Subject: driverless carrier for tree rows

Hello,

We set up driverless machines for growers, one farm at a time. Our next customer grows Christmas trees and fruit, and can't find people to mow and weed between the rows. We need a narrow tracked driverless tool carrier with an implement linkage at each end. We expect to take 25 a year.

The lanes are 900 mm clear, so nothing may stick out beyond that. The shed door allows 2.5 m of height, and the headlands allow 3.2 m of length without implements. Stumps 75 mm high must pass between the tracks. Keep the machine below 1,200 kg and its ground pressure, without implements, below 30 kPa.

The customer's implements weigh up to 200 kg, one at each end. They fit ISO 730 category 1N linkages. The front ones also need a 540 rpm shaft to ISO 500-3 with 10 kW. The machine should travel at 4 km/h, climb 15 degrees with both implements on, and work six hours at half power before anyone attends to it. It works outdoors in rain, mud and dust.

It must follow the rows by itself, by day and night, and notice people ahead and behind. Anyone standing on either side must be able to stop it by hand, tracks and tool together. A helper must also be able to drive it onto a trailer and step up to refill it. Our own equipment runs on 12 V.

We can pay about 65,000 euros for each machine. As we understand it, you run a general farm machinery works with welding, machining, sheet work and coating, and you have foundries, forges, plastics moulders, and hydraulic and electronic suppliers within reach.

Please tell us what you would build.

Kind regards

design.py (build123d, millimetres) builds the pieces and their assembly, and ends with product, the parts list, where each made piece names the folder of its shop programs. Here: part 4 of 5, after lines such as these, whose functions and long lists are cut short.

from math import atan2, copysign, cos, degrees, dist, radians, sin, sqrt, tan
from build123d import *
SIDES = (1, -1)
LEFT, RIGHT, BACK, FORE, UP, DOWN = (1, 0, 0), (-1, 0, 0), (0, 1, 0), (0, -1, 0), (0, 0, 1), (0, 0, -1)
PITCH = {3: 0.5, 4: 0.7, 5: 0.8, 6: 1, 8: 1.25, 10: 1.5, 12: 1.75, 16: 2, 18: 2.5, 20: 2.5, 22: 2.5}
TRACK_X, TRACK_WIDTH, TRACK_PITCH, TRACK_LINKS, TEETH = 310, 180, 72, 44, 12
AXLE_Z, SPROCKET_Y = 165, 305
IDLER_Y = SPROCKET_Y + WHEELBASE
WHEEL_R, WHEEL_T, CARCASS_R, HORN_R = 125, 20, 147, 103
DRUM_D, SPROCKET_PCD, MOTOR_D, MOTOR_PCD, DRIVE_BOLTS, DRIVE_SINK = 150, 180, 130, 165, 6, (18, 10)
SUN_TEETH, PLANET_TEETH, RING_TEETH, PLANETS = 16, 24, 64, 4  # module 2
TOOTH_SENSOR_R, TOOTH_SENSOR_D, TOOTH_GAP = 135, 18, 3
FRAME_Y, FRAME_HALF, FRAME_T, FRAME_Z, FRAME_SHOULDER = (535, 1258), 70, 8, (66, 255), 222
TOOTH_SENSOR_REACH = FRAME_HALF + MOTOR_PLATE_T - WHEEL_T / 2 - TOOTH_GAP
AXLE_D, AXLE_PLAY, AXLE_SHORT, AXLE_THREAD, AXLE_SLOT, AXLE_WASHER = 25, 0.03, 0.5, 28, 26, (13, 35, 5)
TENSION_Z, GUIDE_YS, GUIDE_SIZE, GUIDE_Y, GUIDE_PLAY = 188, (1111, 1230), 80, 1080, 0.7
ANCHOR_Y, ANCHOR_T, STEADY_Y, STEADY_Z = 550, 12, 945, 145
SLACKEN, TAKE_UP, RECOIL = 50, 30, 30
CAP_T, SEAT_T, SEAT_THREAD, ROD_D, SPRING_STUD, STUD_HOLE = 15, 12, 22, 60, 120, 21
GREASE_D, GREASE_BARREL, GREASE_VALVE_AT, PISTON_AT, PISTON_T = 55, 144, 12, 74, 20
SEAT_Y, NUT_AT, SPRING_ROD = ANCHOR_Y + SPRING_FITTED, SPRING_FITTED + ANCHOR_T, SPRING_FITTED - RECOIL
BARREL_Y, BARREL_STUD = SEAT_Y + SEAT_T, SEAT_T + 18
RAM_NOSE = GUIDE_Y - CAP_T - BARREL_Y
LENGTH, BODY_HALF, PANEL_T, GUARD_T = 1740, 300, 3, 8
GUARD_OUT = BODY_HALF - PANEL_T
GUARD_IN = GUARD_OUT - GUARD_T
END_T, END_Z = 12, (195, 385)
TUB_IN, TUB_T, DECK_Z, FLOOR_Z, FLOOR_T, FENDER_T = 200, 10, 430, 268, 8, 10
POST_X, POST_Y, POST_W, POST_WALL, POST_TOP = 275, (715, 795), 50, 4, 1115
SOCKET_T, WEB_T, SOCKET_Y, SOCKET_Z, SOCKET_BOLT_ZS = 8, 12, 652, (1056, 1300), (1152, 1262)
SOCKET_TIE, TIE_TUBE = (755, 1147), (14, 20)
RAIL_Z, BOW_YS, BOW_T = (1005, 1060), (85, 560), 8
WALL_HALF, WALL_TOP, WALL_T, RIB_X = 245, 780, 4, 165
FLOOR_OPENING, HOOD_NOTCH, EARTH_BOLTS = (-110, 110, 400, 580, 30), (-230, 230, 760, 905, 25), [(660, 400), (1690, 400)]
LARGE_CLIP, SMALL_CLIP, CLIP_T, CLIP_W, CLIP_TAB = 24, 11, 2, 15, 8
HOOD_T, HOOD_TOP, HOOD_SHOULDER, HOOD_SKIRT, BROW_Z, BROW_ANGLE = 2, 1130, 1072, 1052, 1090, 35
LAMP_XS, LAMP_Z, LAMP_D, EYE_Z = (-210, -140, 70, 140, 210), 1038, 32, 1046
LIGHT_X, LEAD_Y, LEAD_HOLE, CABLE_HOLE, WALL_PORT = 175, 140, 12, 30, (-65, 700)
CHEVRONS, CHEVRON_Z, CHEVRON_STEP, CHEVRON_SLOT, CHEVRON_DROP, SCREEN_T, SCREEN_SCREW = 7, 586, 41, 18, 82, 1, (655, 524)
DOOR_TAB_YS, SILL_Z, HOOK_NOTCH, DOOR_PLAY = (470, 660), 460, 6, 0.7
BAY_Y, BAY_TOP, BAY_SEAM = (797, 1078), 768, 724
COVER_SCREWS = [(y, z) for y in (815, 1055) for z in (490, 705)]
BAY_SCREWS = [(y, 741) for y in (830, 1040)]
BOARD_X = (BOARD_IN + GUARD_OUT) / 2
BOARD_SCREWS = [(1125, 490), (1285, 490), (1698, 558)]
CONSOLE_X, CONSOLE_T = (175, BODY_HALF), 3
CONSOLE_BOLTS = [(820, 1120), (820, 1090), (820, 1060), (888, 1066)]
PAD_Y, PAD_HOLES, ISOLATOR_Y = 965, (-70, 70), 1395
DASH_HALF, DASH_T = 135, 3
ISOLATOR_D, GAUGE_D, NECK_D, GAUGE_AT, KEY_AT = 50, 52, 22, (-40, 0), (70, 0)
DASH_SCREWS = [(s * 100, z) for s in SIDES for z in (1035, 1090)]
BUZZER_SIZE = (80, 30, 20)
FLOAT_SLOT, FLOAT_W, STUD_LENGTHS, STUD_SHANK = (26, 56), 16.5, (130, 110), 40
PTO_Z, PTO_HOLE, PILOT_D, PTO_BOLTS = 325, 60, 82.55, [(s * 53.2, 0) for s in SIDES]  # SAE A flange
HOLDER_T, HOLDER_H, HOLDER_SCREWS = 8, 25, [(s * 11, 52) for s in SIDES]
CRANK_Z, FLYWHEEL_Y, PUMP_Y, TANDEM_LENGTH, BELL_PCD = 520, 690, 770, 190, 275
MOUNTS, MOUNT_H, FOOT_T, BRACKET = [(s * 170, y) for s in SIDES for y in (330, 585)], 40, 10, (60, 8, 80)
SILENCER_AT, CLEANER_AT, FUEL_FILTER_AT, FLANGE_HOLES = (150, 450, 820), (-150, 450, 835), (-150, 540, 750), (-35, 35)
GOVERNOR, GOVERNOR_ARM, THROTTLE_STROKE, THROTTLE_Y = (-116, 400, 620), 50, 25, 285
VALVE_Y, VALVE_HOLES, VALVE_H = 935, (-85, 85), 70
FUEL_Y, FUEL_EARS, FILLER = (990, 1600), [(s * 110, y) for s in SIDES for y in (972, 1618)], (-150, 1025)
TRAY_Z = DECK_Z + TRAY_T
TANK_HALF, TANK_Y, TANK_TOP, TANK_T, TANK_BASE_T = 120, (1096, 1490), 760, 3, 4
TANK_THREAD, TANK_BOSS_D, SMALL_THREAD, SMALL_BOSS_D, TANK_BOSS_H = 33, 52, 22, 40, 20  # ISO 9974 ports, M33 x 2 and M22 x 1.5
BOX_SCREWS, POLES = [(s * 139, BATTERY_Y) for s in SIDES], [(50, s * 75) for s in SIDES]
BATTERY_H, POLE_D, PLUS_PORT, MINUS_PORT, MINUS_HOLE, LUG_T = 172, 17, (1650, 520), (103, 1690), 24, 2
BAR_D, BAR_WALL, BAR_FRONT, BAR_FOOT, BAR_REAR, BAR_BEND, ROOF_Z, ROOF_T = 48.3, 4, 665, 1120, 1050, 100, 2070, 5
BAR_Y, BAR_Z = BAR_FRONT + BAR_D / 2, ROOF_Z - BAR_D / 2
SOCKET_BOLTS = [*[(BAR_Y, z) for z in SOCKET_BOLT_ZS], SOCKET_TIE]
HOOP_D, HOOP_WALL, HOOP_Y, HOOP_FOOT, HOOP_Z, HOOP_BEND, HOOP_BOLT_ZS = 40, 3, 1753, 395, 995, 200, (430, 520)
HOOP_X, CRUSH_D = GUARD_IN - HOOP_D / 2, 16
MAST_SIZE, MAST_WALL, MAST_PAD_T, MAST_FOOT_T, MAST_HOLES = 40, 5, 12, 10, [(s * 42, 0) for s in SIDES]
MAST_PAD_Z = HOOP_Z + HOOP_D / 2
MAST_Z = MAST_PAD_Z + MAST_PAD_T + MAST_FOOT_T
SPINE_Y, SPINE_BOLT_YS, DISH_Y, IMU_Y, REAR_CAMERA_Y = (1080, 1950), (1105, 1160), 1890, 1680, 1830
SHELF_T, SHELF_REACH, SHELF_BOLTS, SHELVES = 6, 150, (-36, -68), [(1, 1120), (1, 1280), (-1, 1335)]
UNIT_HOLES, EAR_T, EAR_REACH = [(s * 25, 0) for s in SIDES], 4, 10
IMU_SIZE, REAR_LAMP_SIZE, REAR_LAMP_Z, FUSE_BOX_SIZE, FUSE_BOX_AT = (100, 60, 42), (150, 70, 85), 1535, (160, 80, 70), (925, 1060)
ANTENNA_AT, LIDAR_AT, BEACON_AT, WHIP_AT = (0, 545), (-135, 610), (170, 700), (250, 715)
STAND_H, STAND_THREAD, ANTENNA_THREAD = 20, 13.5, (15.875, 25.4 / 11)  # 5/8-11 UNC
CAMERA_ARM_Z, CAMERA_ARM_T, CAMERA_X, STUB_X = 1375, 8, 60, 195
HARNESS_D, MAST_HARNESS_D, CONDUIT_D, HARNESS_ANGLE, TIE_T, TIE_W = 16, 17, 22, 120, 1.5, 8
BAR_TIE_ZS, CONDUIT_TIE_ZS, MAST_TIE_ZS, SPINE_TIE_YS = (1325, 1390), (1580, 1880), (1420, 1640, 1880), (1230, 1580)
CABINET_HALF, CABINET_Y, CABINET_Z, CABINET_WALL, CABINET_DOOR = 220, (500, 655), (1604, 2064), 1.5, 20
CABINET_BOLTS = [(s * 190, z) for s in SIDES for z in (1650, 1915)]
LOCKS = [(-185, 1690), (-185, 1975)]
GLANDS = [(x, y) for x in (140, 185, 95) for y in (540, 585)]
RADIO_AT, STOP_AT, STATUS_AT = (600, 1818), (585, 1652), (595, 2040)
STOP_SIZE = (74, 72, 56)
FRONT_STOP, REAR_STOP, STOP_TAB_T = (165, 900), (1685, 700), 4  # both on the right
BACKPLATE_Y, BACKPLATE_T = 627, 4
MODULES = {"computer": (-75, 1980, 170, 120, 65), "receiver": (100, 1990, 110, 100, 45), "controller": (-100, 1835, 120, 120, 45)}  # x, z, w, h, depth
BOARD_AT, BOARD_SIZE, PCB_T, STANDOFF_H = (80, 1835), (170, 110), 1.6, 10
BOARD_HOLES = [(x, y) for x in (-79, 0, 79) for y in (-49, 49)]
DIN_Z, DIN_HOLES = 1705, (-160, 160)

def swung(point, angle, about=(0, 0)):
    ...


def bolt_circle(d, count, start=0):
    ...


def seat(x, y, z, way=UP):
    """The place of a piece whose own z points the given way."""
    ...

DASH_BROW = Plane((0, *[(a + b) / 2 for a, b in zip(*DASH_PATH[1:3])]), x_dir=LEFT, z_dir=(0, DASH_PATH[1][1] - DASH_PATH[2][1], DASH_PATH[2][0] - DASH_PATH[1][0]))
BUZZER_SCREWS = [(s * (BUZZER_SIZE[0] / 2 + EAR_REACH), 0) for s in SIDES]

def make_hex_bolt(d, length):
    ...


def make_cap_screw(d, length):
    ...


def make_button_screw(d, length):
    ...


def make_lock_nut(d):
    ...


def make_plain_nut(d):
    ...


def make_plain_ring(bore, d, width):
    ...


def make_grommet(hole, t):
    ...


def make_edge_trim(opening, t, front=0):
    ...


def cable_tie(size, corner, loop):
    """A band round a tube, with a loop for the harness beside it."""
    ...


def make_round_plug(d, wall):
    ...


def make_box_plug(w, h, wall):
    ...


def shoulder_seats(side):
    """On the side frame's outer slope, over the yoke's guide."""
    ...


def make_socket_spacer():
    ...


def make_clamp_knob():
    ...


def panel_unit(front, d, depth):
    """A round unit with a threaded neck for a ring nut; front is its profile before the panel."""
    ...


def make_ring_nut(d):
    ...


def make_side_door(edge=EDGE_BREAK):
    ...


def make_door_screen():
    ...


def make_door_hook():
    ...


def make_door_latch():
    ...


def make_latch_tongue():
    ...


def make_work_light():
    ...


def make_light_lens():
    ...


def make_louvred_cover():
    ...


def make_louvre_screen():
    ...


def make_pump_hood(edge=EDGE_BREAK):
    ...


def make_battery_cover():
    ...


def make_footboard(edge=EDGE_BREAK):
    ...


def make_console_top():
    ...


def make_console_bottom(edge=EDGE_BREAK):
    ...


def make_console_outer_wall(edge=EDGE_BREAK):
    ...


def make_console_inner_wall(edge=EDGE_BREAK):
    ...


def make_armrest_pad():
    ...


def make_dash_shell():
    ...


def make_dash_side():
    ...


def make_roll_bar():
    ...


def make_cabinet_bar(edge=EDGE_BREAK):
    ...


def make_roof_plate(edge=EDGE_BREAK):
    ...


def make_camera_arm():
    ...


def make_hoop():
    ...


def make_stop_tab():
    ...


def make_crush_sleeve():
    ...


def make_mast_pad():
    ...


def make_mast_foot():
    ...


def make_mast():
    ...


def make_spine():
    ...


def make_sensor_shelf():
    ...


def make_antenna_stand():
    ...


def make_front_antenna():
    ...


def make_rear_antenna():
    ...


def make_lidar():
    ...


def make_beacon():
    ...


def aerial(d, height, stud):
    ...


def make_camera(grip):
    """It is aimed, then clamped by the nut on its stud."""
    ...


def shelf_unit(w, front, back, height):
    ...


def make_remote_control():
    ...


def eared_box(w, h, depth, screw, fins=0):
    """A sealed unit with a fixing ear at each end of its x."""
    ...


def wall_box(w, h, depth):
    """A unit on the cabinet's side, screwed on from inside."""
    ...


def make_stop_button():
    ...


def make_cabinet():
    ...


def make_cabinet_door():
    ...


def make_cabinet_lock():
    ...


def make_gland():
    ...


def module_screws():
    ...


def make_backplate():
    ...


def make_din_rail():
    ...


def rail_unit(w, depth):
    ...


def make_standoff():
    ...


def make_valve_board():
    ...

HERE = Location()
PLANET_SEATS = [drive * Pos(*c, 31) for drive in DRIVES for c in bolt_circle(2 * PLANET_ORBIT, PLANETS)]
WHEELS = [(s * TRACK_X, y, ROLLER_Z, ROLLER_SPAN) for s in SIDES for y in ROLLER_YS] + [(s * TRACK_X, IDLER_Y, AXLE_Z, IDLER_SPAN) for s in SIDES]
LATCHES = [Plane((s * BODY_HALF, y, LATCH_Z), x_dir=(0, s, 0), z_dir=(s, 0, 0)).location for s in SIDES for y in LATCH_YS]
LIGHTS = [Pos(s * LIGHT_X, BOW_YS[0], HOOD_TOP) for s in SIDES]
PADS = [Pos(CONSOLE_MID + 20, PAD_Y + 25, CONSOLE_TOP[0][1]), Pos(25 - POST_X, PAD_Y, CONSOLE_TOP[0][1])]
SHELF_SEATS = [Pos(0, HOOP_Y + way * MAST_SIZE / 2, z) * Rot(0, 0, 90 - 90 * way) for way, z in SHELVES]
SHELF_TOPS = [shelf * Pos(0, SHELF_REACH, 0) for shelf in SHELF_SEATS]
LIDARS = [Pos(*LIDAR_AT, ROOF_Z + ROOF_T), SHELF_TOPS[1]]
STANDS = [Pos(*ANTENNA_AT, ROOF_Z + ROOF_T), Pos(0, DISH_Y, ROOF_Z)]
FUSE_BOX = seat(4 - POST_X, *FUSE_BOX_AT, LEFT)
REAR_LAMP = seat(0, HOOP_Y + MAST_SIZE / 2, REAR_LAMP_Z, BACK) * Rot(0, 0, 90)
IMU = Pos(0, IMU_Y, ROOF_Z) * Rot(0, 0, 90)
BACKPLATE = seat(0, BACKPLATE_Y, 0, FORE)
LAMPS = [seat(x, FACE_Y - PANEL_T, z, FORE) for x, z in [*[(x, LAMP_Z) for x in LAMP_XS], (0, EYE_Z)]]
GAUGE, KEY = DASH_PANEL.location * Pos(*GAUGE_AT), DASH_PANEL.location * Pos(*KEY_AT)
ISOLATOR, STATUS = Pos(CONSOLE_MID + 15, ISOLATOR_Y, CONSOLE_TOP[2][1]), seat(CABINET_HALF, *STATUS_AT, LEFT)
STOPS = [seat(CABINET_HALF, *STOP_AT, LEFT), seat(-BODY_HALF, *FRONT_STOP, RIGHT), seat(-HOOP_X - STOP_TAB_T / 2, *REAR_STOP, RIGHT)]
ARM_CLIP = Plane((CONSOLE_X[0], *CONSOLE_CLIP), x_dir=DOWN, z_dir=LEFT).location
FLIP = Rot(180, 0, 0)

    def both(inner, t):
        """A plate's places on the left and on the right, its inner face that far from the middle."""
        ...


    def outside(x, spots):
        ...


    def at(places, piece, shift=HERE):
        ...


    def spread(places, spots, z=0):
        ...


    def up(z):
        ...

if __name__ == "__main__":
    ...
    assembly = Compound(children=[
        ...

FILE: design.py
        LAMPS[-1] * panel_unit([(27, 0), (27, 28, 6), (12, 30), (12, 36), (0, 36)], LAMP_D, 20),  # Front camera-1
        *at(LAMPS, make_ring_nut(LAMP_D), up(-PANEL_T) * FLIP),  # Lamp nut
        *at(LIGHTS, make_work_light()),  # Work light
        *at(LIGHTS, make_light_lens()),  # Light lens
        *at(LIGHTS, make_plain_nut(8)),  # Light nut
        *at(both(GUARD_OUT, PANEL_T), make_side_door()),  # Side door
        *at(both(GUARD_OUT - SCREEN_T, SCREEN_T), make_door_screen()),  # Door screen
        *at(outside(BODY_HALF, [SCREEN_SCREW]), make_button_screw(5, 12)),  # Screen screw
        *at(outside(GUARD_OUT - SCREEN_T, [SCREEN_SCREW]), make_lock_nut(5), FLIP),  # Screen nut
        *at([Pos(s * GUARD_OUT, y, SILL_Z - HOOK_NOTCH) * Rot(0, 0, 90 - 90 * s) for s in SIDES for y in DOOR_TAB_YS], make_door_hook()),  # Door hook
        *at(LATCHES, make_door_latch()),  # Door latch
        *at(LATCHES, make_latch_tongue(), Pos(0, 30, -PANEL_T - GUARD_T)),  # Latch tongue
        *at(both(GUARD_OUT, PANEL_T), make_louvred_cover()),  # Louvred cover
        *at(both(GUARD_OUT - SCREEN_T, SCREEN_T), make_louvre_screen()),  # Louvre screen
        *at(outside(BODY_HALF, COVER_SCREWS), make_button_screw(6, 10)),  # Cover screw
        HERE * make_pump_hood(),  # Pump hood-1
        up(BAY_TOP) * make_edge_trim(HOOD_NOTCH, PANEL_T, BAY_Y[0] + 2),  # Hood trim-1
        *at(outside(BODY_HALF, BAY_SCREWS), make_button_screw(6, 10)),  # Bay screw
        HERE * make_battery_cover(),  # Battery cover-1
        *at(spread([HERE], BOX_SCREWS, TRAY_Z + 2), make_cap_screw(8, 10)),  # Box screw
        *at([Pos(s * BOARD_X, 0, 0) for s in SIDES], make_footboard()),  # Footboard
        *at([Pos(s * BOARD_X, y, z) for s in SIDES for y, z in BOARD_SCREWS], make_button_screw(8, 16)),  # Footboard screw
        HERE * make_console_top(),  # Console top-1
        HERE * make_console_bottom(),  # Console bottom-1
        Pos(CONSOLE_X[1], 0, 0) * make_console_outer_wall(),  # Console outer wall-1
        Pos(CONSOLE_X[0] - CONSOLE_T, 0, 0) * make_console_inner_wall(),  # Console inner wall-1
        *at([seat(CONSOLE_X[1] + CONSOLE_T, y, z, LEFT) for y, z in CONSOLE_BOLTS], make_hex_bolt(8, 12)),  # Console bolt
        ARM_CLIP * up(-CONSOLE_T) * FLIP * make_button_screw(6, 16),  # Console screw-1
        ARM_CLIP * up(CLIP_T) * make_lock_nut(6),  # Console nut-1
        ISOLATOR * panel_unit([(38, 0), (38, 26), (33, 30), (33, 58, 6), (0, 58)], ISOLATOR_D, 30),  # Isolator-1
        ISOLATOR * up(-CONSOLE_T) * FLIP * make_ring_nut(ISOLATOR_D),  # Isolator nut-1
        *at(PADS, make_armrest_pad()),  # Armrest pad
        *at([pad * Pos(0, y, -t) for pad, t in zip(PADS, (CONSOLE_T, 6)) for y in PAD_HOLES], make_cap_screw(8, 16), FLIP),  # Pad screw
        FUSE_BOX * eared_box(*FUSE_BOX_SIZE, 5),  # Fuse box-1
        HERE * make_dash_shell(),  # Dash shell-1
        *at(both(DASH_HALF - DASH_T, DASH_T), make_dash_side()),  # Dash side
        *at([seat(x, POST_Y[1], z, FORE) for x, z in DASH_SCREWS], make_button_screw(6, 16)),  # Dash screw
        *at([seat(x, POST_Y[1] + HOOD_T + DASH_T, z, BACK) for x, z in DASH_SCREWS], make_lock_nut(6)),  # Dash nut
        DASH_BROW.location * up(-DASH_T) * FLIP * eared_box(*BUZZER_SIZE, 5),  # Buzzer-1
        *at(spread([DASH_BROW.location], BUZZER_SCREWS), make_button_screw(5, 16)),  # Buzzer screw
        *at(spread([DASH_BROW.location], BUZZER_SCREWS, -DASH_T - EAR_T), make_lock_nut(5), FLIP),  # Buzzer nut
        GAUGE * panel_unit([(48, 0), (48, 14, 3), (41, 14), (41, 11), (0, 11)], GAUGE_D, 25),  # Engine gauge-1
        KEY * panel_unit([(15, 0), (15, 6), (6, 8), (6, 25), (0, 25)], NECK_D, 25),  # Key switch-1
        GAUGE * up(-DASH_T) * FLIP * make_ring_nut(GAUGE_D),  # Gauge nut-1
        *at([KEY * up(-DASH_T), STATUS * up(-CABINET_WALL)], make_ring_nut(NECK_D), FLIP),  # Neck nut
        *at([Pos(s * LIGHT_X, LEAD_Y, HOOD_TOP) for s in SIDES], make_grommet(LEAD_HOLE, HOOD_T)),  # Hood grommet
        seat(TANK_HALF + 2, *PLUS_PORT, LEFT) * make_grommet(CABLE_HOLE, 2),  # Cover grommet-1
        seat(WALL_PORT[0], LENGTH - END_T + WALL_T, WALL_PORT[1], BACK) * make_grommet(CABLE_HOLE, WALL_T),  # Wall grommet-1
        *at([Pos(s * POST_X, sum(POST_Y) / 2, POST_TOP) for s in SIDES], make_box_plug(POST_W, POST_Y[1] - POST_Y[0], POST_WALL)),  # Post cap

        HERE * make_roll_bar(),  # Roll bar-1
        *at([Pos(s * POST_X, BAR_Y, BAR_FOOT) for s in SIDES], make_round_plug(BAR_D, BAR_WALL), FLIP),  # Bar cap
        *at(outside(BODY_HALF + SOCKET_T, SOCKET_BOLTS), make_hex_bolt(12, 90)),  # Socket bolt
        *at(outside(BODY_HALF - POST_W - SOCKET_T, SOCKET_BOLTS), make_lock_nut(12), FLIP),  # Socket nut
        *at(outside(BODY_HALF - POST_W, [SOCKET_TIE]), make_socket_spacer()),  # Socket spacer
        *at([seat(s * POST_X, BAR_FRONT, SOCKET_Z[1] - 68, FORE) for s in SIDES], make_clamp_knob()),  # Clamp knob
        *at([Pos(0, CABINET_Y[1], z) for _, z in CABINET_BOLTS[:2]], make_cabinet_bar()),  # Cabinet bar
        up(ROOF_Z) * make_roof_plate(),  # Roof plate-1
        Pos(0, BAR_Y, CAMERA_ARM_Z) * make_camera_arm(),  # Camera arm-1
        Pos(0, HOOP_Y, 0) * make_hoop(),  # Hoop-1
        Pos(-HOOP_X - STOP_TAB_T / 2, 0, 0) * make_stop_tab(),  # Stop tab-1
        *at(outside(GUARD_IN - HOOP_D, [(HOOP_Y, z) for z in HOOP_BOLT_ZS]), make_crush_sleeve()),  # Crush sleeve
        *at([Pos(s * HOOP_X, HOOP_Y, HOOP_FOOT) for s in SIDES], make_round_plug(HOOP_D, HOOP_WALL), FLIP),  # Hoop cap
        *at(outside(GUARD_OUT, [(HOOP_Y, z) for z in HOOP_BOLT_ZS]), make_hex_bolt(10, 60)),  # Hoop bolt
        *at(outside(GUARD_IN - HOOP_D, [(HOOP_Y, z) for z in HOOP_BOLT_ZS]), make_lock_nut(10), FLIP),  # Hoop nut
        Pos(0, HOOP_Y, MAST_PAD_Z) * make_mast_pad(),  # Mast pad-1
        Pos(0, HOOP_Y, MAST_PAD_Z + MAST_PAD_T) * make_mast_foot(),  # Mast foot-1
        *at(spread([Pos(0, HOOP_Y, MAST_Z)], MAST_HOLES), make_hex_bolt(10, 20)),  # Mast bolt
        Pos(0, HOOP_Y, 0) * make_mast(),  # Mast-1
        up(ROOF_Z - MAST_SIZE / 2) * make_spine(),  # Spine-1
        *at([seat(0, y, ROOF_Z - MAST_SIZE / 2, end) for y, end in zip(SPINE_Y, (FORE, BACK))], make_box_plug(MAST_SIZE, MAST_SIZE, MAST_WALL)),  # Spine cap
        *at([Pos(0, y, ROOF_Z + ROOF_T) for y in SPINE_BOLT_YS], make_hex_bolt(8, 60)),  # Spine bolt
        *at([Pos(0, y, ROOF_Z - MAST_SIZE) for y in SPINE_BOLT_YS], make_lock_nut(8), FLIP),  # Spine nut
        *at(STANDS, make_antenna_stand()),  # Antenna stand
        STANDS[0] * up(-ROOF_T) * FLIP * make_button_screw(8, 16),  # Front stand screw-1
        STANDS[1] * up(-MAST_SIZE) * FLIP * make_cap_screw(8, 50),  # Rear stand screw-1
        STANDS[0] * up(STAND_H) * make_front_antenna(),  # Front antenna-1
        STANDS[1] * up(STAND_H) * make_rear_antenna(),  # Rear antenna-1
        *at(LIDARS, make_lidar()),  # Lidar
        *at(LIDARS, make_plain_ring(40, 82, 40), up(36)),  # Lidar window
        Pos(*BEACON_AT, ROOF_Z + ROOF_T) * make_beacon(),  # Beacon-1
        *at(spread([Pos(*LIDAR_AT), Pos(*BEACON_AT)], UNIT_HOLES, ROOF_Z), make_button_screw(6, 16), FLIP),  # Roof screw
        Pos(*WHIP_AT, ROOF_Z + ROOF_T) * aerial(8, 125, 5),  # Whip aerial-1
        Pos(STUB_X, BAR_Y, CAMERA_ARM_Z - CAMERA_ARM_T) * FLIP * aerial(16, 90, 8),  # Stub aerial-1
        Pos(CAMERA_X, BAR_Y, CAMERA_ARM_Z) * make_camera(CAMERA_ARM_T),  # Row camera-1
        Pos(0, REAR_CAMERA_Y, ROOF_Z - MAST_SIZE) * FLIP * make_camera(MAST_SIZE),  # Rear camera-1
        *at([Pos(CAMERA_X, BAR_Y, CAMERA_ARM_Z - CAMERA_ARM_T) * FLIP, Pos(0, REAR_CAMERA_Y, ROOF_Z)], make_lock_nut(8)),  # Camera nut
        IMU * eared_box(*IMU_SIZE, 5),  # Inertial unit-1
        REAR_LAMP * eared_box(*REAR_LAMP_SIZE, 5),  # Rear lamp-1
        *at([place * Pos(s * (w / 2 + EAR_REACH), 0, EAR_T) for place, w in ((FUSE_BOX, FUSE_BOX_SIZE[0]), (IMU, IMU_SIZE[0]), (REAR_LAMP, REAR_LAMP_SIZE[0])) for s in SIDES], make_cap_screw(5, 12)),  # Ear screw
        *at(SHELF_SEATS, make_sensor_shelf()),  # Sensor shelf
        *at([shelf * seat(0, SHELF_T, z, BACK) for shelf in SHELF_SEATS for z in SHELF_BOLTS], make_cap_screw(5, 12)),  # Shelf screw
        SHELF_TOPS[0] * shelf_unit(70, -95, 40, 112),  # Radar-1
        SHELF_TOPS[2] * make_remote_control(),  # Remote control-1
        *at(spread(SHELF_TOPS, UNIT_HOLES, -SHELF_T), make_hex_bolt(6, 16), FLIP),  # Unit bolt
        *at([Pos(POST_X, BAR_Y, z) * Rot(0, 0, HARNESS_ANGLE) for z in BAR_TIE_ZS], cable_tie(BAR_D, 0, HARNESS_D)),  # Bar tie
        *at([Pos(POST_X, BAR_Y, z) * Rot(0, 0, HARNESS_ANGLE) for z in CONDUIT_TIE_ZS], cable_tie(BAR_D, 0, CONDUIT_D)),  # Conduit tie
        *at([*[Pos(0, HOOP_Y, z) for z in MAST_TIE_ZS], *[seat(0, y, ROOF_Z - MAST_SIZE / 2, BACK) for y in SPINE_TIE_YS]], cable_tie(MAST_SIZE, 1.5 * MAST_WALL, MAST_HARNESS_D)),  # Mast tie

        HERE * make_cabinet(),  # Cabinet-1
        Pos(0, CABINET_Y[0], 0) * make_cabinet_door(),  # Cabinet door-1
        *at([seat(x, CABINET_Y[0] - CABINET_DOOR, z, FORE) for x, z in LOCKS], make_cabinet_lock()),  # Cabinet lock
        *at([seat(x, BAR_FRONT, z, BACK) for x, z in CABINET_BOLTS], make_hex_bolt(8, 20)),  # Cabinet bolt
        *at(spread([HERE], GLANDS, CABINET_Z[0]), make_gland(), FLIP),  # Gland
        seat(CABINET_HALF, *RADIO_AT, LEFT) * wall_box(105, 108, 58),  # Radio receiver-1
        *at(STOPS, wall_box(*STOP_SIZE)),  # Stop box
        *at(STOPS, make_stop_button(), up(STOP_SIZE[2])),  # Stop button
        *at([stop * Pos(0, v, -t) for stop, t in zip(STOPS[1:], (PANEL_T, STOP_TAB_T)) for v, _ in UNIT_HOLES], make_button_screw(6, 12), FLIP),  # Stop screw
        *at([seat(CABINET_HALF - CABINET_WALL, y, z + v, RIGHT) for y, z in (RADIO_AT, STOP_AT) for v, _ in UNIT_HOLES], make_button_screw(6, 10)),  # Wall screw
        STATUS * panel_unit([(27, 0), (27, 50, 14), (0, 50)], NECK_D, 14),  # Status lamp-1
        Pos(0, BACKPLATE_Y, 0) * make_backplate(),  # Backplate-1
        *at(spread([BACKPLATE], CABINET_BOLTS), make_button_screw(8, 12)),  # Backplate screw
        BACKPLATE * Pos(*MODULES["computer"][:2]) * eared_box(*MODULES["computer"][2:], 4, 11),  # Navigation computer-1
        BACKPLATE * Pos(*MODULES["receiver"][:2]) * eared_box(*MODULES["receiver"][2:], 4),  # Satellite receiver-1
        BACKPLATE * Pos(*MODULES["controller"][:2]) * eared_box(*MODULES["controller"][2:], 4),  # Safety controller-1
        *at(spread([BACKPLATE], module_screws(), EAR_T) + spread([BACKPLATE], [(x, DIN_Z) for x in DIN_HOLES], 1), make_cap_screw(4, 8)),  # Module screw
        BACKPLATE * Pos(0, DIN_Z) * make_din_rail(),  # DIN rail-1
        BACKPLATE * Pos(-100, DIN_Z) * rail_unit(90, 110),  # Backup battery-1
        BACKPLATE * Pos(-20, DIN_Z) * rail_unit(52, 90),  # Converter-1
        BACKPLATE * Pos(38, DIN_Z) * rail_unit(45, 100),  # Safety relay-1
        BACKPLATE * Pos(90, DIN_Z) * rail_unit(44, 50),  # Fuse terminals-1
        *at(spread([BACKPLATE * Pos(*BOARD_AT)], BOARD_HOLES), make_standoff()),  # Standoff
        BACKPLATE * Pos(*BOARD_AT, STANDOFF_H) * make_valve_board(),  # Valve board-1
        *at(spread([BACKPLATE * Pos(*BOARD_AT)], BOARD_HOLES, STANDOFF_H + PCB_T), make_cap_screw(3, 6)),  # Board screw
    ])

    WHITE, GREY, DARK, FRAME_GREY, BLACK, ZINC = "#f3f4f2 paint", "#8d9aa2 paint", "#1d2a32 paint", "#c6c8c0 paint", "black plastic", "zinc steel"
    SLATE, IRON = "#454f57 paint", "#33383c paint"
    S235, S355, DC01, C45, BRONZE = "mild steel S235", "structural steel S355", "steel DC01", "steel C45", "phosphor bronze"

    def made(material, finish, *names):
        return {name: {"folder": name.lower().replace(" ", "_"), "material": material, "finish": finish} for name in names}

    def standard(size, *names):
        return {name: {"bought": size} for name in names}

    def bought(what, material, finish, grams, *threads):
        return {"bought": what, "material": material, "finish": finish, "grams": grams, "threads": [t for group in threads for t in group]}

    def thread(male, d, axis, start, end, spots=((0, 0),), pitch=None, **more):
        i = "xyz".index(axis)
        return [{"male": male, "d": d, "pitch": pitch or PITCH[d], "from": [*spot[:i], start, *spot[i:]], "to": [*spot[:i], end, *spot[i:]], **more} for spot in spots]

    def tapped(*sizes, **more):
        return thread(False, *sizes, **more)

    def stud(*sizes, **more):
        return thread(True, *sizes, **more)

    DRIVE = "hydraulic track drive: 75 ml radial piston motor, spring brake, planetary gearbox 4:1, 225 bar"
    ENGINE = "three-cylinder turbo diesel engine 1.1 l, 24.5 kW, with 12 V starter, 40 A alternator and fan"
    LIFT = "hydraulic cylinder 40/22 x 115, single-acting, 200 bar, with wiper, breather and pilot-opened load-holding valve"
    GREASE = "track tensioner: grease actuator 40/30 x 80 with check valve"
    ROLLER = "bottom roller for a 180 rubber track: hardened shell, oil-filled plain bearing, metal face seals"
    BEARING = "tapered roller bearing 30205, 25 x 52 x 16.25"
    MESH = "woven wire mesh, 2 mm opening, 0.5 wire"
    PTO = "orbital hydraulic motor 80 ml with 35 mm six-spline shaft"
    ACTUATOR = "linear actuator 12 V 15 W, 25 mm, 100 N, CAN"
    LATCH, LINCHPIN = "snap-in flush lever latch 20 x 84 with adjustable grip", "linchpin 8 with spring ring clip"
    LIGHT, LAMP = "LED work light 12 V 27 W", "round LED lamp 12 V 3 W"
    LIDAR = "360 degree 3D lidar 12 V 18 W"
    ENCLOSURE = "steel enclosure IP66 440 x 460 x 175 with door, gasket and two locks"
    STOP = "emergency stop switch box, two NC contacts, 12 V 6 A, with brass inserts and wall gasket"

    pieces = {
        **made(S355, GREY, "Tub floor", "Tub side", "Left motor plate", "Right motor plate", "Upright", "Hitch lug", "Bearing plate", "Journal", "Lift arm", "Front link", "Rear link", "Link boss", "Hook spacer",
               "Board bearer", "Camera arm", "Sensor shelf", "Motor tie", "Motor brace", "Post gusset", "Front lift stop", "Rear lift stop"),
        **made(S235, GREY, "Cross beam", "Front guard", "Rear guard", "Engine bracket", "Hood rail", "Hood bow", "Tray"),
        **made(S355, SLATE, "End plate", "Hitch base", "Top lug", "Rock tube", "Idler hub", "Idler disc", "Rear wall", "Skid plate"),
        **made(S235, SLATE, "Fender", "Hitch beam", "Wall rib", "Dash shell", "Dash side", "Cabinet bar", "Holder tab"),
        **made(S235, "#6d8290 paint", "Hoop", "Crush sleeve", "Mast pad", "Mast foot", "Mast", "Stop tab"),
        **made(S235, FRAME_GREY, "Left side frame", "Right side frame", "Frame wall", "Guide bulkhead", "Anchor bulkhead", "Barrel bulkhead",
               "Left yoke cheek", "Right yoke cheek", "Yoke plate", "Guide tube", "Guide cap", "Spine"),
        **made(S235, WHITE, "Corner bumper", "Post", "Socket cheek", "Socket web", "Console bracket", "Armrest bracket", "Armrest shelf", "Tank base", "Tank shell", "Tank side", "Tank boss",
               "Small boss", "Tank baffle", "Return pipe", "Suction pipe", "Lid bar", "Door hook", "Roll bar", "Roof plate", "Socket spacer"),
        **made(DC01, WHITE, "Hood", "Left corner panel", "Right corner panel", "Side door", "Louvred cover", "Pump hood", "Battery cover",
               "Console top", "Console bottom", "Console outer wall", "Console inner wall"),
        **made(DC01, DARK, "Grille", "Lamp strip"),
        **made(S235, DARK, "Front frame", "Grille bar", "PTO shield", "Shield plate"),
        **made(S355, "#e6e3da paint", "Footboard"),
        **made("wear steel 450 HB", "#63635a paint", "Sprocket"),
        **made("alloy steel 42CrMo4", "blackened steel", "Idler axle"),
        **made(C45, "blackened steel", "Bearing spacer"),
        **made(C45, ZINC, "Spring rod", "Knuckle", "Sleeve", "Top sleeve"),
        **made(S355, ZINC, "Upper fork", "Lower fork", "Spring seat"),
        **made("alloy steel 42CrMo4", ZINC, "Arm pin", "Base pin", "Fork pin", "Top pin"),
        **made(S235, ZINC, "Lock lever", "Battery clamp", "Backplate"),
        **made("stainless steel 303", "stainless steel", "Seal collar", "Antenna stand"),
        **made(BRONZE, "bronze", "Rock bush", "Link bush"),
        **made("spring steel", IRON, "Recoil spring"),
        **made("acetal (POM)", BLACK, "Top slide"),
        **made("FR4", "green plastic", "Valve board"),

        "Track": bought("rubber track belt 180 x 72 x 44 with steel inserts and cords", "rubber NR", "#555b60 rubber", 36000),
        "Drive housing": bought(DRIVE, "cast iron", IRON, 14500, tapped(10, "z", -FRAME_HALF, -56, bolt_circle(MOTOR_PCD, DRIVE_BOLTS))),
        "Drive rotor": bought(DRIVE, "steel", "steel", 3600),
        "Drive brake": bought(DRIVE, "steel", "bronze", 1400),
        "Drive planet": bought(DRIVE, "steel", "steel", 390),
        "Drive bearing": bought(DRIVE, "steel", "chrome", 320),
        "Drive face seal": bought(DRIVE, "steel", "blackened steel", 300),
        "Drive hub": bought(DRIVE, "steel", "#b9c1c2 paint", 7600, tapped(10, "z", -WHEEL_T / 2, -24, bolt_circle(SPROCKET_PCD, DRIVE_BOLTS))),
        "Tooth sensor": bought("inductive proximity sensor M18 with lock nut, 8 mm range, 12 V", "brass", "chrome", 90, stud(TOOTH_SENSOR_D, "z", 0, -TOOTH_SENSOR_REACH, pitch=1)),
        "Roller": bought(ROLLER, "steel", IRON, 3000),
        "Roller axle": bought(ROLLER, "steel", "blackened steel", 950, *[tapped(12, "z", s * (FRAME_HALF - AXLE_SHORT), s * (FRAME_HALF - AXLE_SHORT - AXLE_THREAD)) for s in SIDES]),
        "Roller seal": bought(ROLLER, "cast iron", "blackened steel", 50),
        "Bearing inner ring": bought(BEARING, "bearing steel 100Cr6", "steel", 100),
        "Bearing outer ring": bought(BEARING, "bearing steel 100Cr6", "steel", 55),
        "Wheel seal": bought("cassette shaft seal 35 x 52 x 10 with dirt lips and its own hardened running sleeve", "rubber NBR", "black rubber", 35),
        "Axle washer": bought("thick washer DIN 6340, 13 x 35 x 5", "steel", ZINC, 32),
        "Grease nipple": bought("grease nipple DIN 71412 A, M6 x 1", "steel", ZINC, 3, stud(6, "z", 0, -5.5)),
        "Slide sleeve": bought("compression limiter sleeve for M8, 12 long", "steel", ZINC, 4),
        "Grease barrel": bought(GREASE, "steel", IRON, 1650, stud(16, "z", 0, -BARREL_STUD), tapped(10, "x", 25, 13, [(0, GREASE_VALVE_AT)], pitch=1)),
        "Grease valve": bought("track tensioner's grease valve M10 x 1, with nipple and bleed groove", "steel", ZINC, 30, stud(10, "x", 25, 15, pitch=1)),
        "Grease ram": bought(GREASE, "steel", "chrome", 810, tapped(12, "z", RAM_NOSE, RAM_NOSE - 20)),
        "Hook": bought("weld-on lower link quick hook, category 1, with spring catch", S355, "#a9b6be paint", 1700),
        "Hitch ball": bought("lower link ball, category 1, 44 x 35, bore 22.4", "steel", ZINC, 220),
        "Ball end": bought("top link ball end, category 1, bore 19.3, M20", "steel", ZINC, 750, stud(20, "z", 30, 140)),
        "Upper ball end": bought("top link ball end, category 1, bore 19.3, M20 left-hand", "steel", ZINC, 750, stud(20, "z", 30, 140, left=True)),
        "Upper stud": bought("weld-on turnbuckle end M20 left-hand, 130 long", S235, ZINC, 290, stud(20, "z", -STUD_SHANK, -STUD_LENGTHS[0], left=True)),
        "Link holder": bought("rubber holding clip for a 40 tube, with two M6 inserts", "rubber EPDM", "black rubber", 120, tapped(6, "z", 0, -12, HOLDER_SCREWS)),
        "Base plug": bought("ribbed plug for a 60 hole", "TPE", BLACK, 15),
        "Linchpin": bought(LINCHPIN, "steel", ZINC, 20),
        "Linchpin ring": bought(LINCHPIN, "spring steel", ZINC, 3),
        "Lift barrel": bought(LIFT, "steel", "#5f6d6e paint", 3200),
        "Lift ram": bought(LIFT, "steel", "chrome", 1250),
        "Angle sensor": bought("contactless Hall angle sensor 5 V", "PBT-GF30", BLACK, 45),
        **standard("MAGNET 10x3", "Sensor magnet"),
        "PTO cap": bought("ribbed push-in guard cap for a 35 mm power take-off stub", "TPE", BLACK, 45),
        "PTO motor": bought(PTO, "cast iron", IRON, 5800),
        "PTO shaft": bought(PTO, "steel", "blackened steel", 2000),
        "Engine mount": bought("rubber engine mount 50 x 40 with M10 stud and M10 socket", "steel", "black rubber", 170, stud(10, "z", 0, -25), tapped(10, "z", MOUNT_H, MOUNT_H - 12)),

        "Engine": bought(ENGINE, "cast iron", "#4a5a68 paint", 97000,
                         tapped(10, "y", FLYWHEEL_Y, FLYWHEEL_Y - 22, [swung(c, 0, (0, CRANK_Z)) for c in bolt_circle(BELL_PCD, 4, 45)]),
                         tapped(8, "y", FLYWHEEL_Y - 5, FLYWHEEL_Y - 25, [swung(c, 0, (0, CRANK_Z)) for c in bolt_circle(150, 3, 90)]),
                         *[tapped(8, "z", z, z - 18, [(x, y + v) for v in FLANGE_HOLES]) for x, y, z in (SILENCER_AT, CLEANER_AT)],
                         tapped(16, "z", FUEL_FILTER_AT[2], FUEL_FILTER_AT[2] + 16, [FUEL_FILTER_AT[:2]], pitch=1.5),
                         tapped(6, "x", -110, -95, [(THROTTLE_Y, GOVERNOR[2] + GOVERNOR_ARM + s * 28) for s in SIDES])),
        "Governor lever": bought(ENGINE, "steel", ZINC, 60),
        "Throttle case": bought(ACTUATOR, "aluminium", BLACK, 380),
        "Throttle rod": bought(ACTUATOR, "stainless steel 304", "chrome", 80),
        "Silencer": bought("exhaust silencer with tailpipe, for a 1.1 l diesel", "stainless steel 430", "#5d5250 paint", 5200),
        "Air cleaner": bought("dry air cleaner, 4 inch", "PP", BLACK, 1300),
        "Fuel filter": bought("spin-on diesel filter M16 x 1.5", "steel", WHITE, 350, stud(16, "z", 0, -14, pitch=1.5)),
        "Cooler": bought("combined water and oil cooler 464 x 520 with cowl, rubber bushes and side filler neck", "aluminium", DARK, 16000),
        "Coupling": bought("flexible flywheel coupling 100 N m", "steel", IRON, 2200),
        "Bell housing": bought("bell housing with SAE A pump pad", "aluminium", "aluminium", 3200, tapped(10, "z", PUMP_Y - FLYWHEEL_Y, PUMP_Y - FLYWHEEL_Y - 16, PTO_BOLTS)),
        "Tandem pump": bought("tandem swash-plate pump 2 x 11 ml with charge pump and 12 V proportional control", "cast iron", IRON, 17000,
                              tapped(10, "y", TANDEM_LENGTH, TANDEM_LENGTH - 20, [(z, x) for x, z in PTO_BOLTS])),
        "Gear pump": bought("gear pump 19 ml, 200 bar, with inlet elbow", "aluminium", "aluminium", 3000),
        "Tool valves": bought("proportional valve group 12 V: two lifts with float, limited to 170 bar, power take-off capped at 45 l/min, open centre, relief at 200 bar", "steel", "blackened steel", 9500),
        "Drive valves": bought("valve group 12 V: brake release, charge filter head", "steel", "blackened steel", 8000, tapped(20, "z", VALVE_H, VALVE_H - 16, [(-5, 25)], pitch=1.5)),
        "Pressure filter": bought("charge pressure filter 10 micron", "steel", WHITE, 900, stud(20, "z", 0, -14, pitch=1.5)),
        "Return filter": bought("tank-top return filter 25 micron, 80 l/min, with bypass and seal", "steel", DARK, 900, stud(TANK_THREAD, "z", 0, -18, pitch=2)),
        "Breather cap": bought("filler breather M33 x 2 with seal and dipstick", "PA6", BLACK, 80, stud(TANK_THREAD, "z", 0, -18, pitch=2)),
        "Suction adaptor": bought("adjustable hose elbow M33 x 2 with lock nut and captive NBR seal", "steel", ZINC, 380, stud(TANK_THREAD, "z", 0, -18, pitch=2)),
        "Small adaptor": bought("hose adaptor M22 x 1.5 with captive NBR seal", "steel", ZINC, 75, stud(SMALL_THREAD, "z", 0, -18, pitch=1.5)),
        "Drain cap": bought("blanking cap M22 x 1.5 with captive NBR seal", "steel", ZINC, 60, tapped(SMALL_THREAD, "z", 0, 12, pitch=1.5)),
        "Tank lid": bought("tank cleaning cover 212 with bonded NBR gasket and bolt seal", "steel", WHITE, 850),
        "Level switch": bought("oil level and temperature switch M22 x 1.5, 12 V, with seal", "brass", BLACK, 160, stud(SMALL_THREAD, "z", 0, -18, pitch=1.5)),
        "Large clip": bought("rubber-lined P-clip 24, DIN 3016", "steel", ZINC, 18),
        "Small clip": bought("rubber-lined P-clip 11, DIN 3016", "steel", ZINC, 10),
        "Brace screw": bought("countersunk socket screw ISO 10642 M6 x 16", "steel", "blackened steel", 4.7, stud(6, "z", -4, -16)),
        "Fuel tank": bought("diesel tank 28 l with filler neck", "HDPE", BLACK, 3000, stud(44, "z", BAY_TOP - FLOOR_Z + 7, BAY_TOP - FLOOR_Z + 22, [FILLER], pitch=3)),
        "Fuel cap": bought("vented fuel cap 44", "HDPE", BLACK, 40, tapped(44, "z", -15, 0, pitch=3)),
        "Battery": bought("lead-acid starter battery 12 V 45 Ah, L1", "PP", BLACK, 12000),
        "Main fuse": bought("battery pole clamp with 200 A fuse and insulating cap", "brass", "#a8442f plastic", 130),
        "Minus clamp": bought("battery pole clamp", "brass", "brass", 70),
        "Earth lug": bought("ring terminal 25 mm2, M8", "copper", "chrome", 3),
        "Round lamp": bought(LAMP, "aluminium", SLATE, 60, stud(LAMP_D, "z", 0, -20, pitch=1.5)),
        "Lamp lens": bought(LAMP, "PC", "#a9ae98 plastic", 8),
        "Front camera": bought("wide-angle time-of-flight panel camera 12 V 5 W, with Ethernet and two stop outputs", "aluminium", IRON, 140, stud(LAMP_D, "z", 0, -20, pitch=1.5)),
        "Work light": bought(LIGHT, "aluminium", SLATE, 480, stud(8, "z", 12, -HOOD_T - BOW_T - 2)),
        "Light lens": bought(LIGHT, "PC", "#75877c plastic", 25),
        "Door screen": bought(MESH, S235, "#e6dcbc paint", 190),
        "Louvre screen": bought(MESH, S235, "#e6dcbc paint", 60),
        "Buzzer": bought("start warning buzzer 12 V 2 W", "ABS", BLACK, 60),
        "Door latch": bought(LATCH, "PA6-GF30", BLACK, 40),
        "Latch tongue": bought(LATCH, "steel", ZINC, 30),
        "Isolator": bought("battery isolator switch 12 V 250 A", "PA6-GF30", "#4a4d57 plastic", 300, stud(ISOLATOR_D, "z", 0, -30, pitch=1.5)),
        "Armrest pad": bought("armrest pad 320 x 76 with two M8 inserts", "PP", "#47505a plastic", 400, tapped(8, "z", 0, 16, [(0, y) for y in PAD_HOLES])),
        "Fuse box": bought("sealed fuse and relay box 12 V 60 A, with relays and inputs on CAN", "PA6-GF30", "#3b444c plastic", 650),
        "Engine gauge": bought("engine display 12 V 2 W, CAN", "PC", BLACK, 220, stud(GAUGE_D, "z", 0, -25, pitch=1.5)),
        "Key switch": bought("ignition key switch 12 V 30 A", "zinc", "chrome", 90, stud(NECK_D, "z", 0, -25, pitch=1.5)),
        "Hood grommet": bought("grommet for a 12 hole in 2 mm sheet", "rubber EPDM", "black rubber", 1),
        "Cover grommet": bought("grommet for a 30 hole in 2 mm sheet", "rubber EPDM", "black rubber", 4),
        "Wall grommet": bought("grommet for a 30 hole in 4 mm sheet", "rubber EPDM", "black rubber", 5),
        "Tray grommet": bought("grommet for a 24 hole in 8 mm plate", "rubber EPDM", "black rubber", 5),
        "Hose grommet": bought("sleeve grommet for a 44 hole, 24 long", "rubber NBR", "black rubber", 25),
        "Floor trim": bought("clip-on edge trim for 10 mm plate, 750 long", "rubber NBR", "black rubber", 60),
        "Hood trim": bought("clip-on edge trim for 3 mm sheet, 650 long", "rubber EPDM", "black rubber", 38),
        "Bar tie": bought("double-loop cable tie 8 x 300", "PA6", "#d9d257 plastic", 3),
        "Conduit tie": bought("double-loop cable tie 8 x 350", "PA6", "#d9d257 plastic", 3),
        "Mast tie": bought("double-loop cable tie 8 x 250", "PA6", "#d9d257 plastic", 3),
        "Post cap": bought("ribbed end cap for 80 x 50 tube", "LDPE", "white plastic", 16),
        "Bar cap": bought("ribbed end cap for 48.3 round tube", "TPE", "white plastic", 9),
        "Hoop cap": bought("ribbed end cap for 40 round tube", "TPE", BLACK, 6),
        "Spine cap": bought("ribbed end cap for 40 square tube", "LDPE", BLACK, 7),
        "Clamp knob": bought("star knob screw M12 x 24", "steel", WHITE, 140, stud(12, "z", 0, 24)),
        "Front antenna": bought("GNSS survey antenna 152, 5/8-11", "ASA", "white plastic", 450, tapped(ANTENNA_THREAD[0], "z", 0, 21, pitch=ANTENNA_THREAD[1])),
        "Rear antenna": bought("GNSS dish antenna 250, 5/8-11", "ASA", "white plastic", 1300, tapped(ANTENNA_THREAD[0], "z", 0, 21, pitch=ANTENNA_THREAD[1])),
        "Lidar": bought(LIDAR, "aluminium", "#dfe5ea paint", 420, tapped(6, "z", 0, 12, UNIT_HOLES)),
        "Lidar window": bought(LIDAR, "PC", BLACK, 110),
        "Beacon": bought("LED warning beacon 12 V 10 W, with brass inserts", "PC", "#f3e8d2 plastic", 330, tapped(6, "z", 0, 12, UNIT_HOLES)),
        "Whip aerial": bought("LTE whip antenna with spring foot and M5 stud", "brass", IRON, 60, stud(5, "z", 0, -5)),
        "Stub aerial": bought("radio stub antenna with M8 stud", "brass", WHITE, 50, stud(8, "z", 0, -8)),
        "Row camera": bought("vehicle camera 12 V 3 W with M8 stud", "aluminium", SLATE, 260, stud(8, "z", 0, -CAMERA_ARM_T - 12)),
        "Rear camera": bought("reversing camera 12 V 3 W with M8 stud", "aluminium", WHITE, 275, stud(8, "z", 0, -MAST_SIZE - 12)),
        "Inertial unit": bought("nine-axis inertial sensor 12 V 1 W, CAN", "aluminium", "#dcc3a0 paint", 280),
        "Rear lamp": bought("rear LED lamp with sounder 12 V 12 W", "aluminium", "#2d424a paint", 600),
        "Radar": bought("safety radar sensor 12 V 6 W, CAN, with brass inserts", "PBT-GF30", BLACK, 700, tapped(6, "z", 0, 12, UNIT_HOLES)),
        "Remote control": bought("hand-held radio set with two joysticks, hold-to-run switch and stop button, in its charging holder 12 V 2 W with brass inserts", "PA6-GF30", "#2f3c46 plastic", 1100, tapped(6, "z", 0, 12, UNIT_HOLES)),
        "Cabinet": bought(ENCLOSURE, "steel", "#bcc8d0 paint", 7600, tapped(8, "y", BACKPLATE_Y + BACKPLATE_T, CABINET_Y[1], CABINET_BOLTS),
                          tapped(25, "z", CABINET_Z[0], CABINET_Z[0] + 5, GLANDS, pitch=1.5)),
        "Cabinet door": bought(ENCLOSURE, "steel", "#75846f paint", 2800),
        "Cabinet lock": bought(ENCLOSURE, "zinc", "#9fb2bd paint", 60),
        "Gland": bought("cable gland M25 x 1.5 with O-ring and a sealing insert to suit its leads", "PA6", BLACK, 20, stud(25, "z", 0, -8, pitch=1.5)),
        "Radio receiver": bought("radio control and radio stop receiver 12 V 3 W, with brass inserts and wall gasket", "PA6-GF30", "#4d5866 plastic", 450, tapped(6, "z", 0, 12, [(y, x) for x, y in UNIT_HOLES])),
        "Stop box": bought(STOP, "PC", "#e3dc55 plastic", 170, tapped(6, "z", 0, 12, [(y, x) for x, y in UNIT_HOLES])),
        "Stop button": bought(STOP, "PC", "#e8463c plastic", 25),
        "Status lamp": bought("red LED signal lamp 12 V 2 W, with panel gasket", "PC", "#e3343f plastic", 70, stud(NECK_D, "z", 0, -14, pitch=1.5)),
        **{name: bought(f"ring nut M{d} x 1.5", "brass", "chrome", d // 2, tapped(d, "z", 0, 5, pitch=1.5))
           for name, d in (("Lamp nut", LAMP_D), ("Isolator nut", ISOLATOR_D), ("Gauge nut", GAUGE_D), ("Neck nut", NECK_D))},
        "Navigation computer": bought("fanless vehicle computer 12 V 40 W", "aluminium", IRON, 1600),
        "Satellite receiver": bought("dual-antenna RTK receiver with LTE modem 12 V 5 W", "aluminium", "aluminium", 450),
        "Safety controller": bought("mobile safety controller, four CAN, 12 V 6 W", "aluminium", "#e3c523 paint", 750),
        "DIN rail": bought("DIN rail 35 x 7.5 x 340", "steel", ZINC, 110),
        "Backup battery": bought("DIN rail backup battery 12 V 3.4 Ah with charger", "PC", SLATE, 1700),
        "Converter": bought("DIN rail DC converter 9-18 V to 12 V 120 W", "aluminium", "aluminium", 520),
        "Safety relay": bought("two-channel safety relay 12 V, two outputs, contacts 16 A", "PA6", "#e3c523 plastic", 320),
        "Fuse terminals": bought("DIN rail fuse terminal block, six ways, 12 V 20 A", "PA6", "grey plastic", 130),
        "Standoff": bought("hexagon spacer M3 x 10, male and female", "brass", "brass", 2, stud(3, "z", 0, -5), tapped(3, "z", STANDOFF_H, 3)),

        **standard("ROD M20x110", "Lower stud"),
        **standard(f"ROD M16x{SPRING_STUD}", "Spring stud"),
        **standard("ISO4017 M16x40", "Base bolt"),
        **standard("ISO4017 M12x90", "Socket bolt"),
        **standard("ISO4017 M12x30", "Anchor bolt", "Axle bolt"),
        **standard("ISO4017 M10x60", "Hoop bolt"),
        **standard("ISO4017 M10x35", "Plate bolt"),
        **standard("ISO4017 M10x30", "Lid bolt"),
        **standard("ISO4017 M10x20", "Mast bolt", "Mount bolt"),
        **standard("ISO4017 M8x60", "Spine bolt"),
        **standard("ISO4017 M8x20", "Tray bolt", "Cabinet bolt"),
        **standard("ISO4017 M8x16", "Fuel tank bolt"),
        **standard("ISO4017 M8x12", "Console bolt", "Earth bolt", "Frame bolt", "Shield bolt"),
        **standard("ISO4017 M6x16", "Unit bolt"),
        **standard("ISO4762 M10x35", "Sprocket screw"),
        **standard("ISO4762 M10x30", "Bell screw", "Pump screw"),
        **standard("ISO4762 M10x25", "PTO screw", "Drive screw"),
        **standard("ISO4762 M8x80", "Valve screw"),
        **standard("ISO4762 M8x50", "Rear stand screw"),
        **standard("ISO4762 M8x25", "Coupling screw", "Clamp screw"),
        **standard("ISO4762 M8x20", "Slide screw", "Manifold screw"),
        **standard("ISO4762 M8x16", "Pad screw"),
        **standard("ISO4762 M8x12", "Tank screw"),
        **standard("ISO4762 M8x10", "Box screw"),
        **standard("ISO4762 M6x20", "Cooler screw"),
        **standard("ISO4762 M6x16", "Throttle screw", "Holder screw"),
        **standard("ISO4762 M5x16", "Sensor screw"),
        **standard("ISO4762 M5x12", "Ear screw", "Shelf screw"),
        **standard("ISO4762 M4x8", "Module screw"),
        **standard("ISO4762 M3x6", "Board screw"),
        **standard("ISO7380 M8x16", "Footboard screw", "Front stand screw"),
        **standard("ISO7380 M8x12", "Backplate screw", "Skid screw"),
        **standard("ISO7380 M8x10", "Hood screw"),
        **standard("ISO7380 M6x16", "Roof screw", "Dash screw", "Console screw"),
        **standard("ISO7380 M6x12", "Stop screw"),
        **standard("ISO7380 M6x10", "Corner screw", "Grille screw", "Cover screw", "Bay screw", "Wall screw", "Panel screw", "Clip screw"),
        **standard("ISO7380 M5x16", "Buzzer screw"),
        **standard("ISO7380 M5x12", "Brow screw", "Screen screw"),
        **standard("ISO4032 M16", "End nut"),
        **standard("ISO4032 M8", "Light nut"),
        **standard("ISO7040 M16", "Spring nut"),
        **standard("ISO7040 M12", "Arm nut", "Base nut", "Fork nut", "Socket nut"),
        **standard("ISO7040 M10", "Hoop nut", "Mount nut"),
        **standard("ISO7040 M8", "Spine nut", "Camera nut"),
        **standard("ISO7040 M6", "Dash nut", "Console nut"),
        **standard("ISO7040 M5", "Brow nut", "Screen nut", "Buzzer nut"),
    }

    def one(k, *names):
        """Copy k, counted from 0, of each piece."""
        return [f"{name}-{k + 1}" for name in names]

    def batch(size, k, *names):
        """The k-th run of so many copies of each piece."""
        return [f"{name}-{size * k + i + 1}" for name in names for i in range(size)]

    def joined(how, first, others):
        return [[first, other, how] for other in others]

    def hinge(name, on, place, axis, **more):
        return {"name": name, "type": "hinge", "on": on, "moves": name, "at": list(place), "axis": list(axis), **more}

    def slide(name, on, place, axis, travel, **more):
        return {**hinge(name, on, place, axis, range=travel, **more), "type": "slide"}

    def put(copies, way=None, travel=60):
        return {"put": [copies] if isinstance(copies, str) else copies, **({"from": list(way), "travel": travel} if way else {})}

    def led(copies, *moves):
        return {**put(copies), "path": [list(move) for move in moves]}

    def group(name, *steps):
        return {"group": name, "steps": list(steps)}

    def flanks(size, name, travel=60, inward=1):
        """Two steps: the left copies from the left, the right ones from the right."""
        return [put(batch(size, k, name), (s * inward, 0, 0), travel) for k, s in enumerate(SIDES)]

    def sideways(size, name, move):
        """Two steps through the door openings."""
        return [led(batch(size, k, name), move, (300 * s, 0, 0)) for k, s in enumerate(SIDES)]

    def way(place, direction=UP):
        return tuple((place * Pos(*direction)).position - place.position)

    def spot(place, *point):
        return list((place * Pos(*point)).position)

    pieces["Antenna stand"]["threads"] = stud(ANTENNA_THREAD[0], "z", STAND_H, STAND_H + 18, pitch=ANTENNA_THREAD[1])

    bodies, joins, joints, stops, loops, couples, springs, drives = {"frame": []}, [], [], [], [], [], [], []
    side_frames, track_steps, hitch_steps = [], [], []

    def axle_steps(w):
        """A washer and a bolt at each end of wheel w."""
        return [put(copy, side, 40) for end, side in enumerate((LEFT, RIGHT)) for copy in one(2 * w + end, "Axle washer", "Axle bolt")]

    def bearing_steps(end, side):
        inner, outer, collar, seal = one(end, "Bearing inner ring", "Bearing outer ring", "Seal collar", "Wheel seal")
        return [put([inner, outer], side, 40), put(collar, side, 30), put(seal, side, 30)]

    # Welds are MAG fillet welds, but for the screens and the grille bars, which are spot-welded.

    # Track units
    for k, (side, s) in enumerate(zip(("left", "right"), SIDES)):
        x, out, inside = s * TRACK_X, (s, 0, 0), (-s, 0, 0)
        frame, mount, bulkheads = f"{side.title()} side frame-1", f"{side.title()} motor plate-1", [*batch(2, k, "Guide bulkhead"), *one(k, "Barrel bulkhead", "Anchor bulkhead")]
        wall, housing, rotor, hub, sprocket, belt = one(k, "Frame wall", "Drive housing", "Drive rotor", "Drive hub", "Sprocket", "Track")
        barrel, ram, rod, nut, cap, tube, yoke_plate = one(k, "Grease barrel", "Grease ram", "Spring rod", "Spring nut", "Guide cap", "Guide tube", "Yoke plate")
        cheeks, planets = one(k, "Left yoke cheek", "Right yoke cheek"), batch(PLANETS, k, "Drive planet")
        track, motor, tension, recoil, idler = (f"{side} {name}" for name in ("sprocket", "motor", "idler slide", "recoil", "idler"))
        bodies |= {track: [hub, sprocket, *batch(DRIVE_BOLTS, k, "Sprocket screw")], motor: [rotor], recoil: [barrel, rod, nut, *one(k, "Spring stud", "Spring seat", "Grease valve")],
                   tension: [ram, *cheeks, cap, tube, yoke_plate, *one(k, "Anchor bolt", "Idler axle", "Bearing spacer"), *batch(2, k, "Bearing inner ring", "Seal collar"), *batch(2, 8 + k, "Axle washer", "Axle bolt")],
                   idler: [*one(k, "Idler hub", "Idler disc"), *batch(2, k, "Bearing outer ring", "Wheel seal")]}
        joints += [hinge(track, "frame", (x, SPROCKET_Y, AXLE_Z), LEFT), hinge(motor, "frame", (x, SPROCKET_Y, AXLE_Z), LEFT),
                   slide(recoil, "frame", (x, STEADY_Y, TENSION_Z), BACK, [-RECOIL, 0]),
                   slide(tension, recoil, (x, BARREL_Y + PISTON_AT, TENSION_Z), BACK, [-SLACKEN, TAKE_UP], holds_by=[barrel, ram]), hinge(idler, tension, (x, IDLER_Y, AXLE_Z), LEFT)]
        stops += [*[{"joint": tension, "at": end, "between": [barrel, ram]} for end in (-SLACKEN, TAKE_UP)],
                  {"joint": recoil, "at": 0, "between": [nut, bulkheads[-1]]}, {"joint": recoil, "at": -RECOIL, "between": [rod, bulkheads[-1]]}]
        springs += [{"copy": f"Recoil spring-{k + 1}", "from": ["frame", [x, ANCHOR_Y, TENSION_Z]], "to": [recoil, [x, SEAT_Y, TENSION_Z]]}]
        couples += [{"follows": motor, "drive": track, "ratio": -RING_TEETH / SUN_TEETH, "between": [rotor, hub], "unit": True},
                    {"follows": idler, "drive": track, "between": [f"Idler disc-{k + 1}", sprocket], "belt": belt}]
        drives += [{"joint": track, "by": [housing, rotor], "rated": 640, "peak": 960, "speed": 570, "brake": True}]  # 300 ml a turn at 150 and 225 bar, less a tenth for friction
        for p, planet in enumerate(planets):
            name = f"{side} planet {p + 1}"
            bodies[name] = [planet]
            joints += [hinge(name, "frame", spot(PLANET_SEATS[PLANETS * k + p], 0, 0, 16), LEFT)]
            couples += [{"follows": name, "drive": track, "ratio": RING_TEETH / PLANET_TEETH, "between": [planet, hub], "unit": True}]
        joins += joined("weld", frame, [wall, *bulkheads]) + joined("weld", wall, [*bulkheads, mount, *batch(2, 0, "Cross beam")])
        joins += joined("press", housing, [*batch(2, k, "Drive bearing"), *one(k, "Drive face seal")])
        joins += [*joined("weld", yoke_plate, [*cheeks, tube]), [tube, cap, "weld"], [*one(k, "Idler hub", "Idler disc"), "weld"]]
        joins += [*joined("weld", mount, [f"Motor tie-{k + 1}", "Motor brace-1"]), [*one(k, "Tub side", "Motor tie"), "weld"]]
        joins += joined("press", f"Idler hub-{k + 1}", batch(2, k, "Bearing outer ring", "Wheel seal"))
        side_frames += [group(f"{side} side frame", put(frame), put(bulkheads, DOWN, 200), put(wall, inside), put(mount, inside)),
                        put(one(k, "Motor tie"), out), put(f"@{side} side frame", out, 100)]
        track_steps += [
            group(f"{side} idler wheel", put(one(k, "Idler hub")), put(one(k, "Idler disc"), LEFT, 100), *bearing_steps(2 * k, LEFT), put(one(k, "Bearing spacer"), RIGHT, 120), *bearing_steps(2 * k + 1, RIGHT)),
            group(f"{side} spring", put(rod), put(one(k, "Spring stud"), FORE), put(one(k, "Recoil spring"), FORE, 360)), led(f"@{side} spring", (0, 75, 0), (0, 0, -200)), put(one(k, "Spring seat"), DOWN, 200),
            led([barrel, ram], (0, 450, 0), (0, 0, -200)), put(one(k, "Grease valve"), out, 70), put(nut, FORE, 70),
            group(f"{side} yoke", put(yoke_plate), put(tube, FORE), put(cap, FORE), put(cheeks[0], LEFT), put(cheeks[1], RIGHT)), led(f"@{side} yoke", (0, 180, 0), (0, 0, -200)),
            led(one(k, "Anchor bolt"), (0, 300, 0), (0, 0, -200)), put(f"@{side} idler wheel", DOWN, 260), put(one(k, "Idler axle"), out, 170), *axle_steps(8 + k),
            put(one(k, "Top slide"), out, 120), put(batch(2, k, "Slide sleeve"), UP, 50), put(batch(2, k, "Slide screw"), UP, 50), put(batch(2, k, "Frame bolt"), way(shoulder_seats(s)[0]), 30)]
        for w in range(4 * k, 4 * k + 4):
            name, shell = f"{side} roller {w % 4 + 1}", f"Roller-{w + 1}"
            bodies[name] = [shell]
            joints += [hinge(name, "frame", WHEELS[w][:3], LEFT)]
            couples += [{"follows": name, "drive": track, "between": [shell, sprocket], "belt": belt}]
            track_steps += [put([shell, *one(w, "Roller axle"), *batch(2, w, "Roller seal")], DOWN, 120), *axle_steps(w)]
        track_steps += [put([housing, rotor, hub, *planets, *one(k, "Drive brake", "Drive face seal"), *batch(2, k, "Drive bearing")], out, 300),
                        led(batch(DRIVE_BOLTS, k, "Drive screw"), (-150 * s, 0, 0), (0, 0, -300)), led(one(k, "Tooth sensor"), (-200 * s, 0, 0), (0, 0, 1100)), put(sprocket, out, 120),
                        put(batch(DRIVE_BOLTS, k, "Sprocket screw"), out), {"put": [belt], "in_place": "wound"}]  # the endless track is levered on over the slackened idler
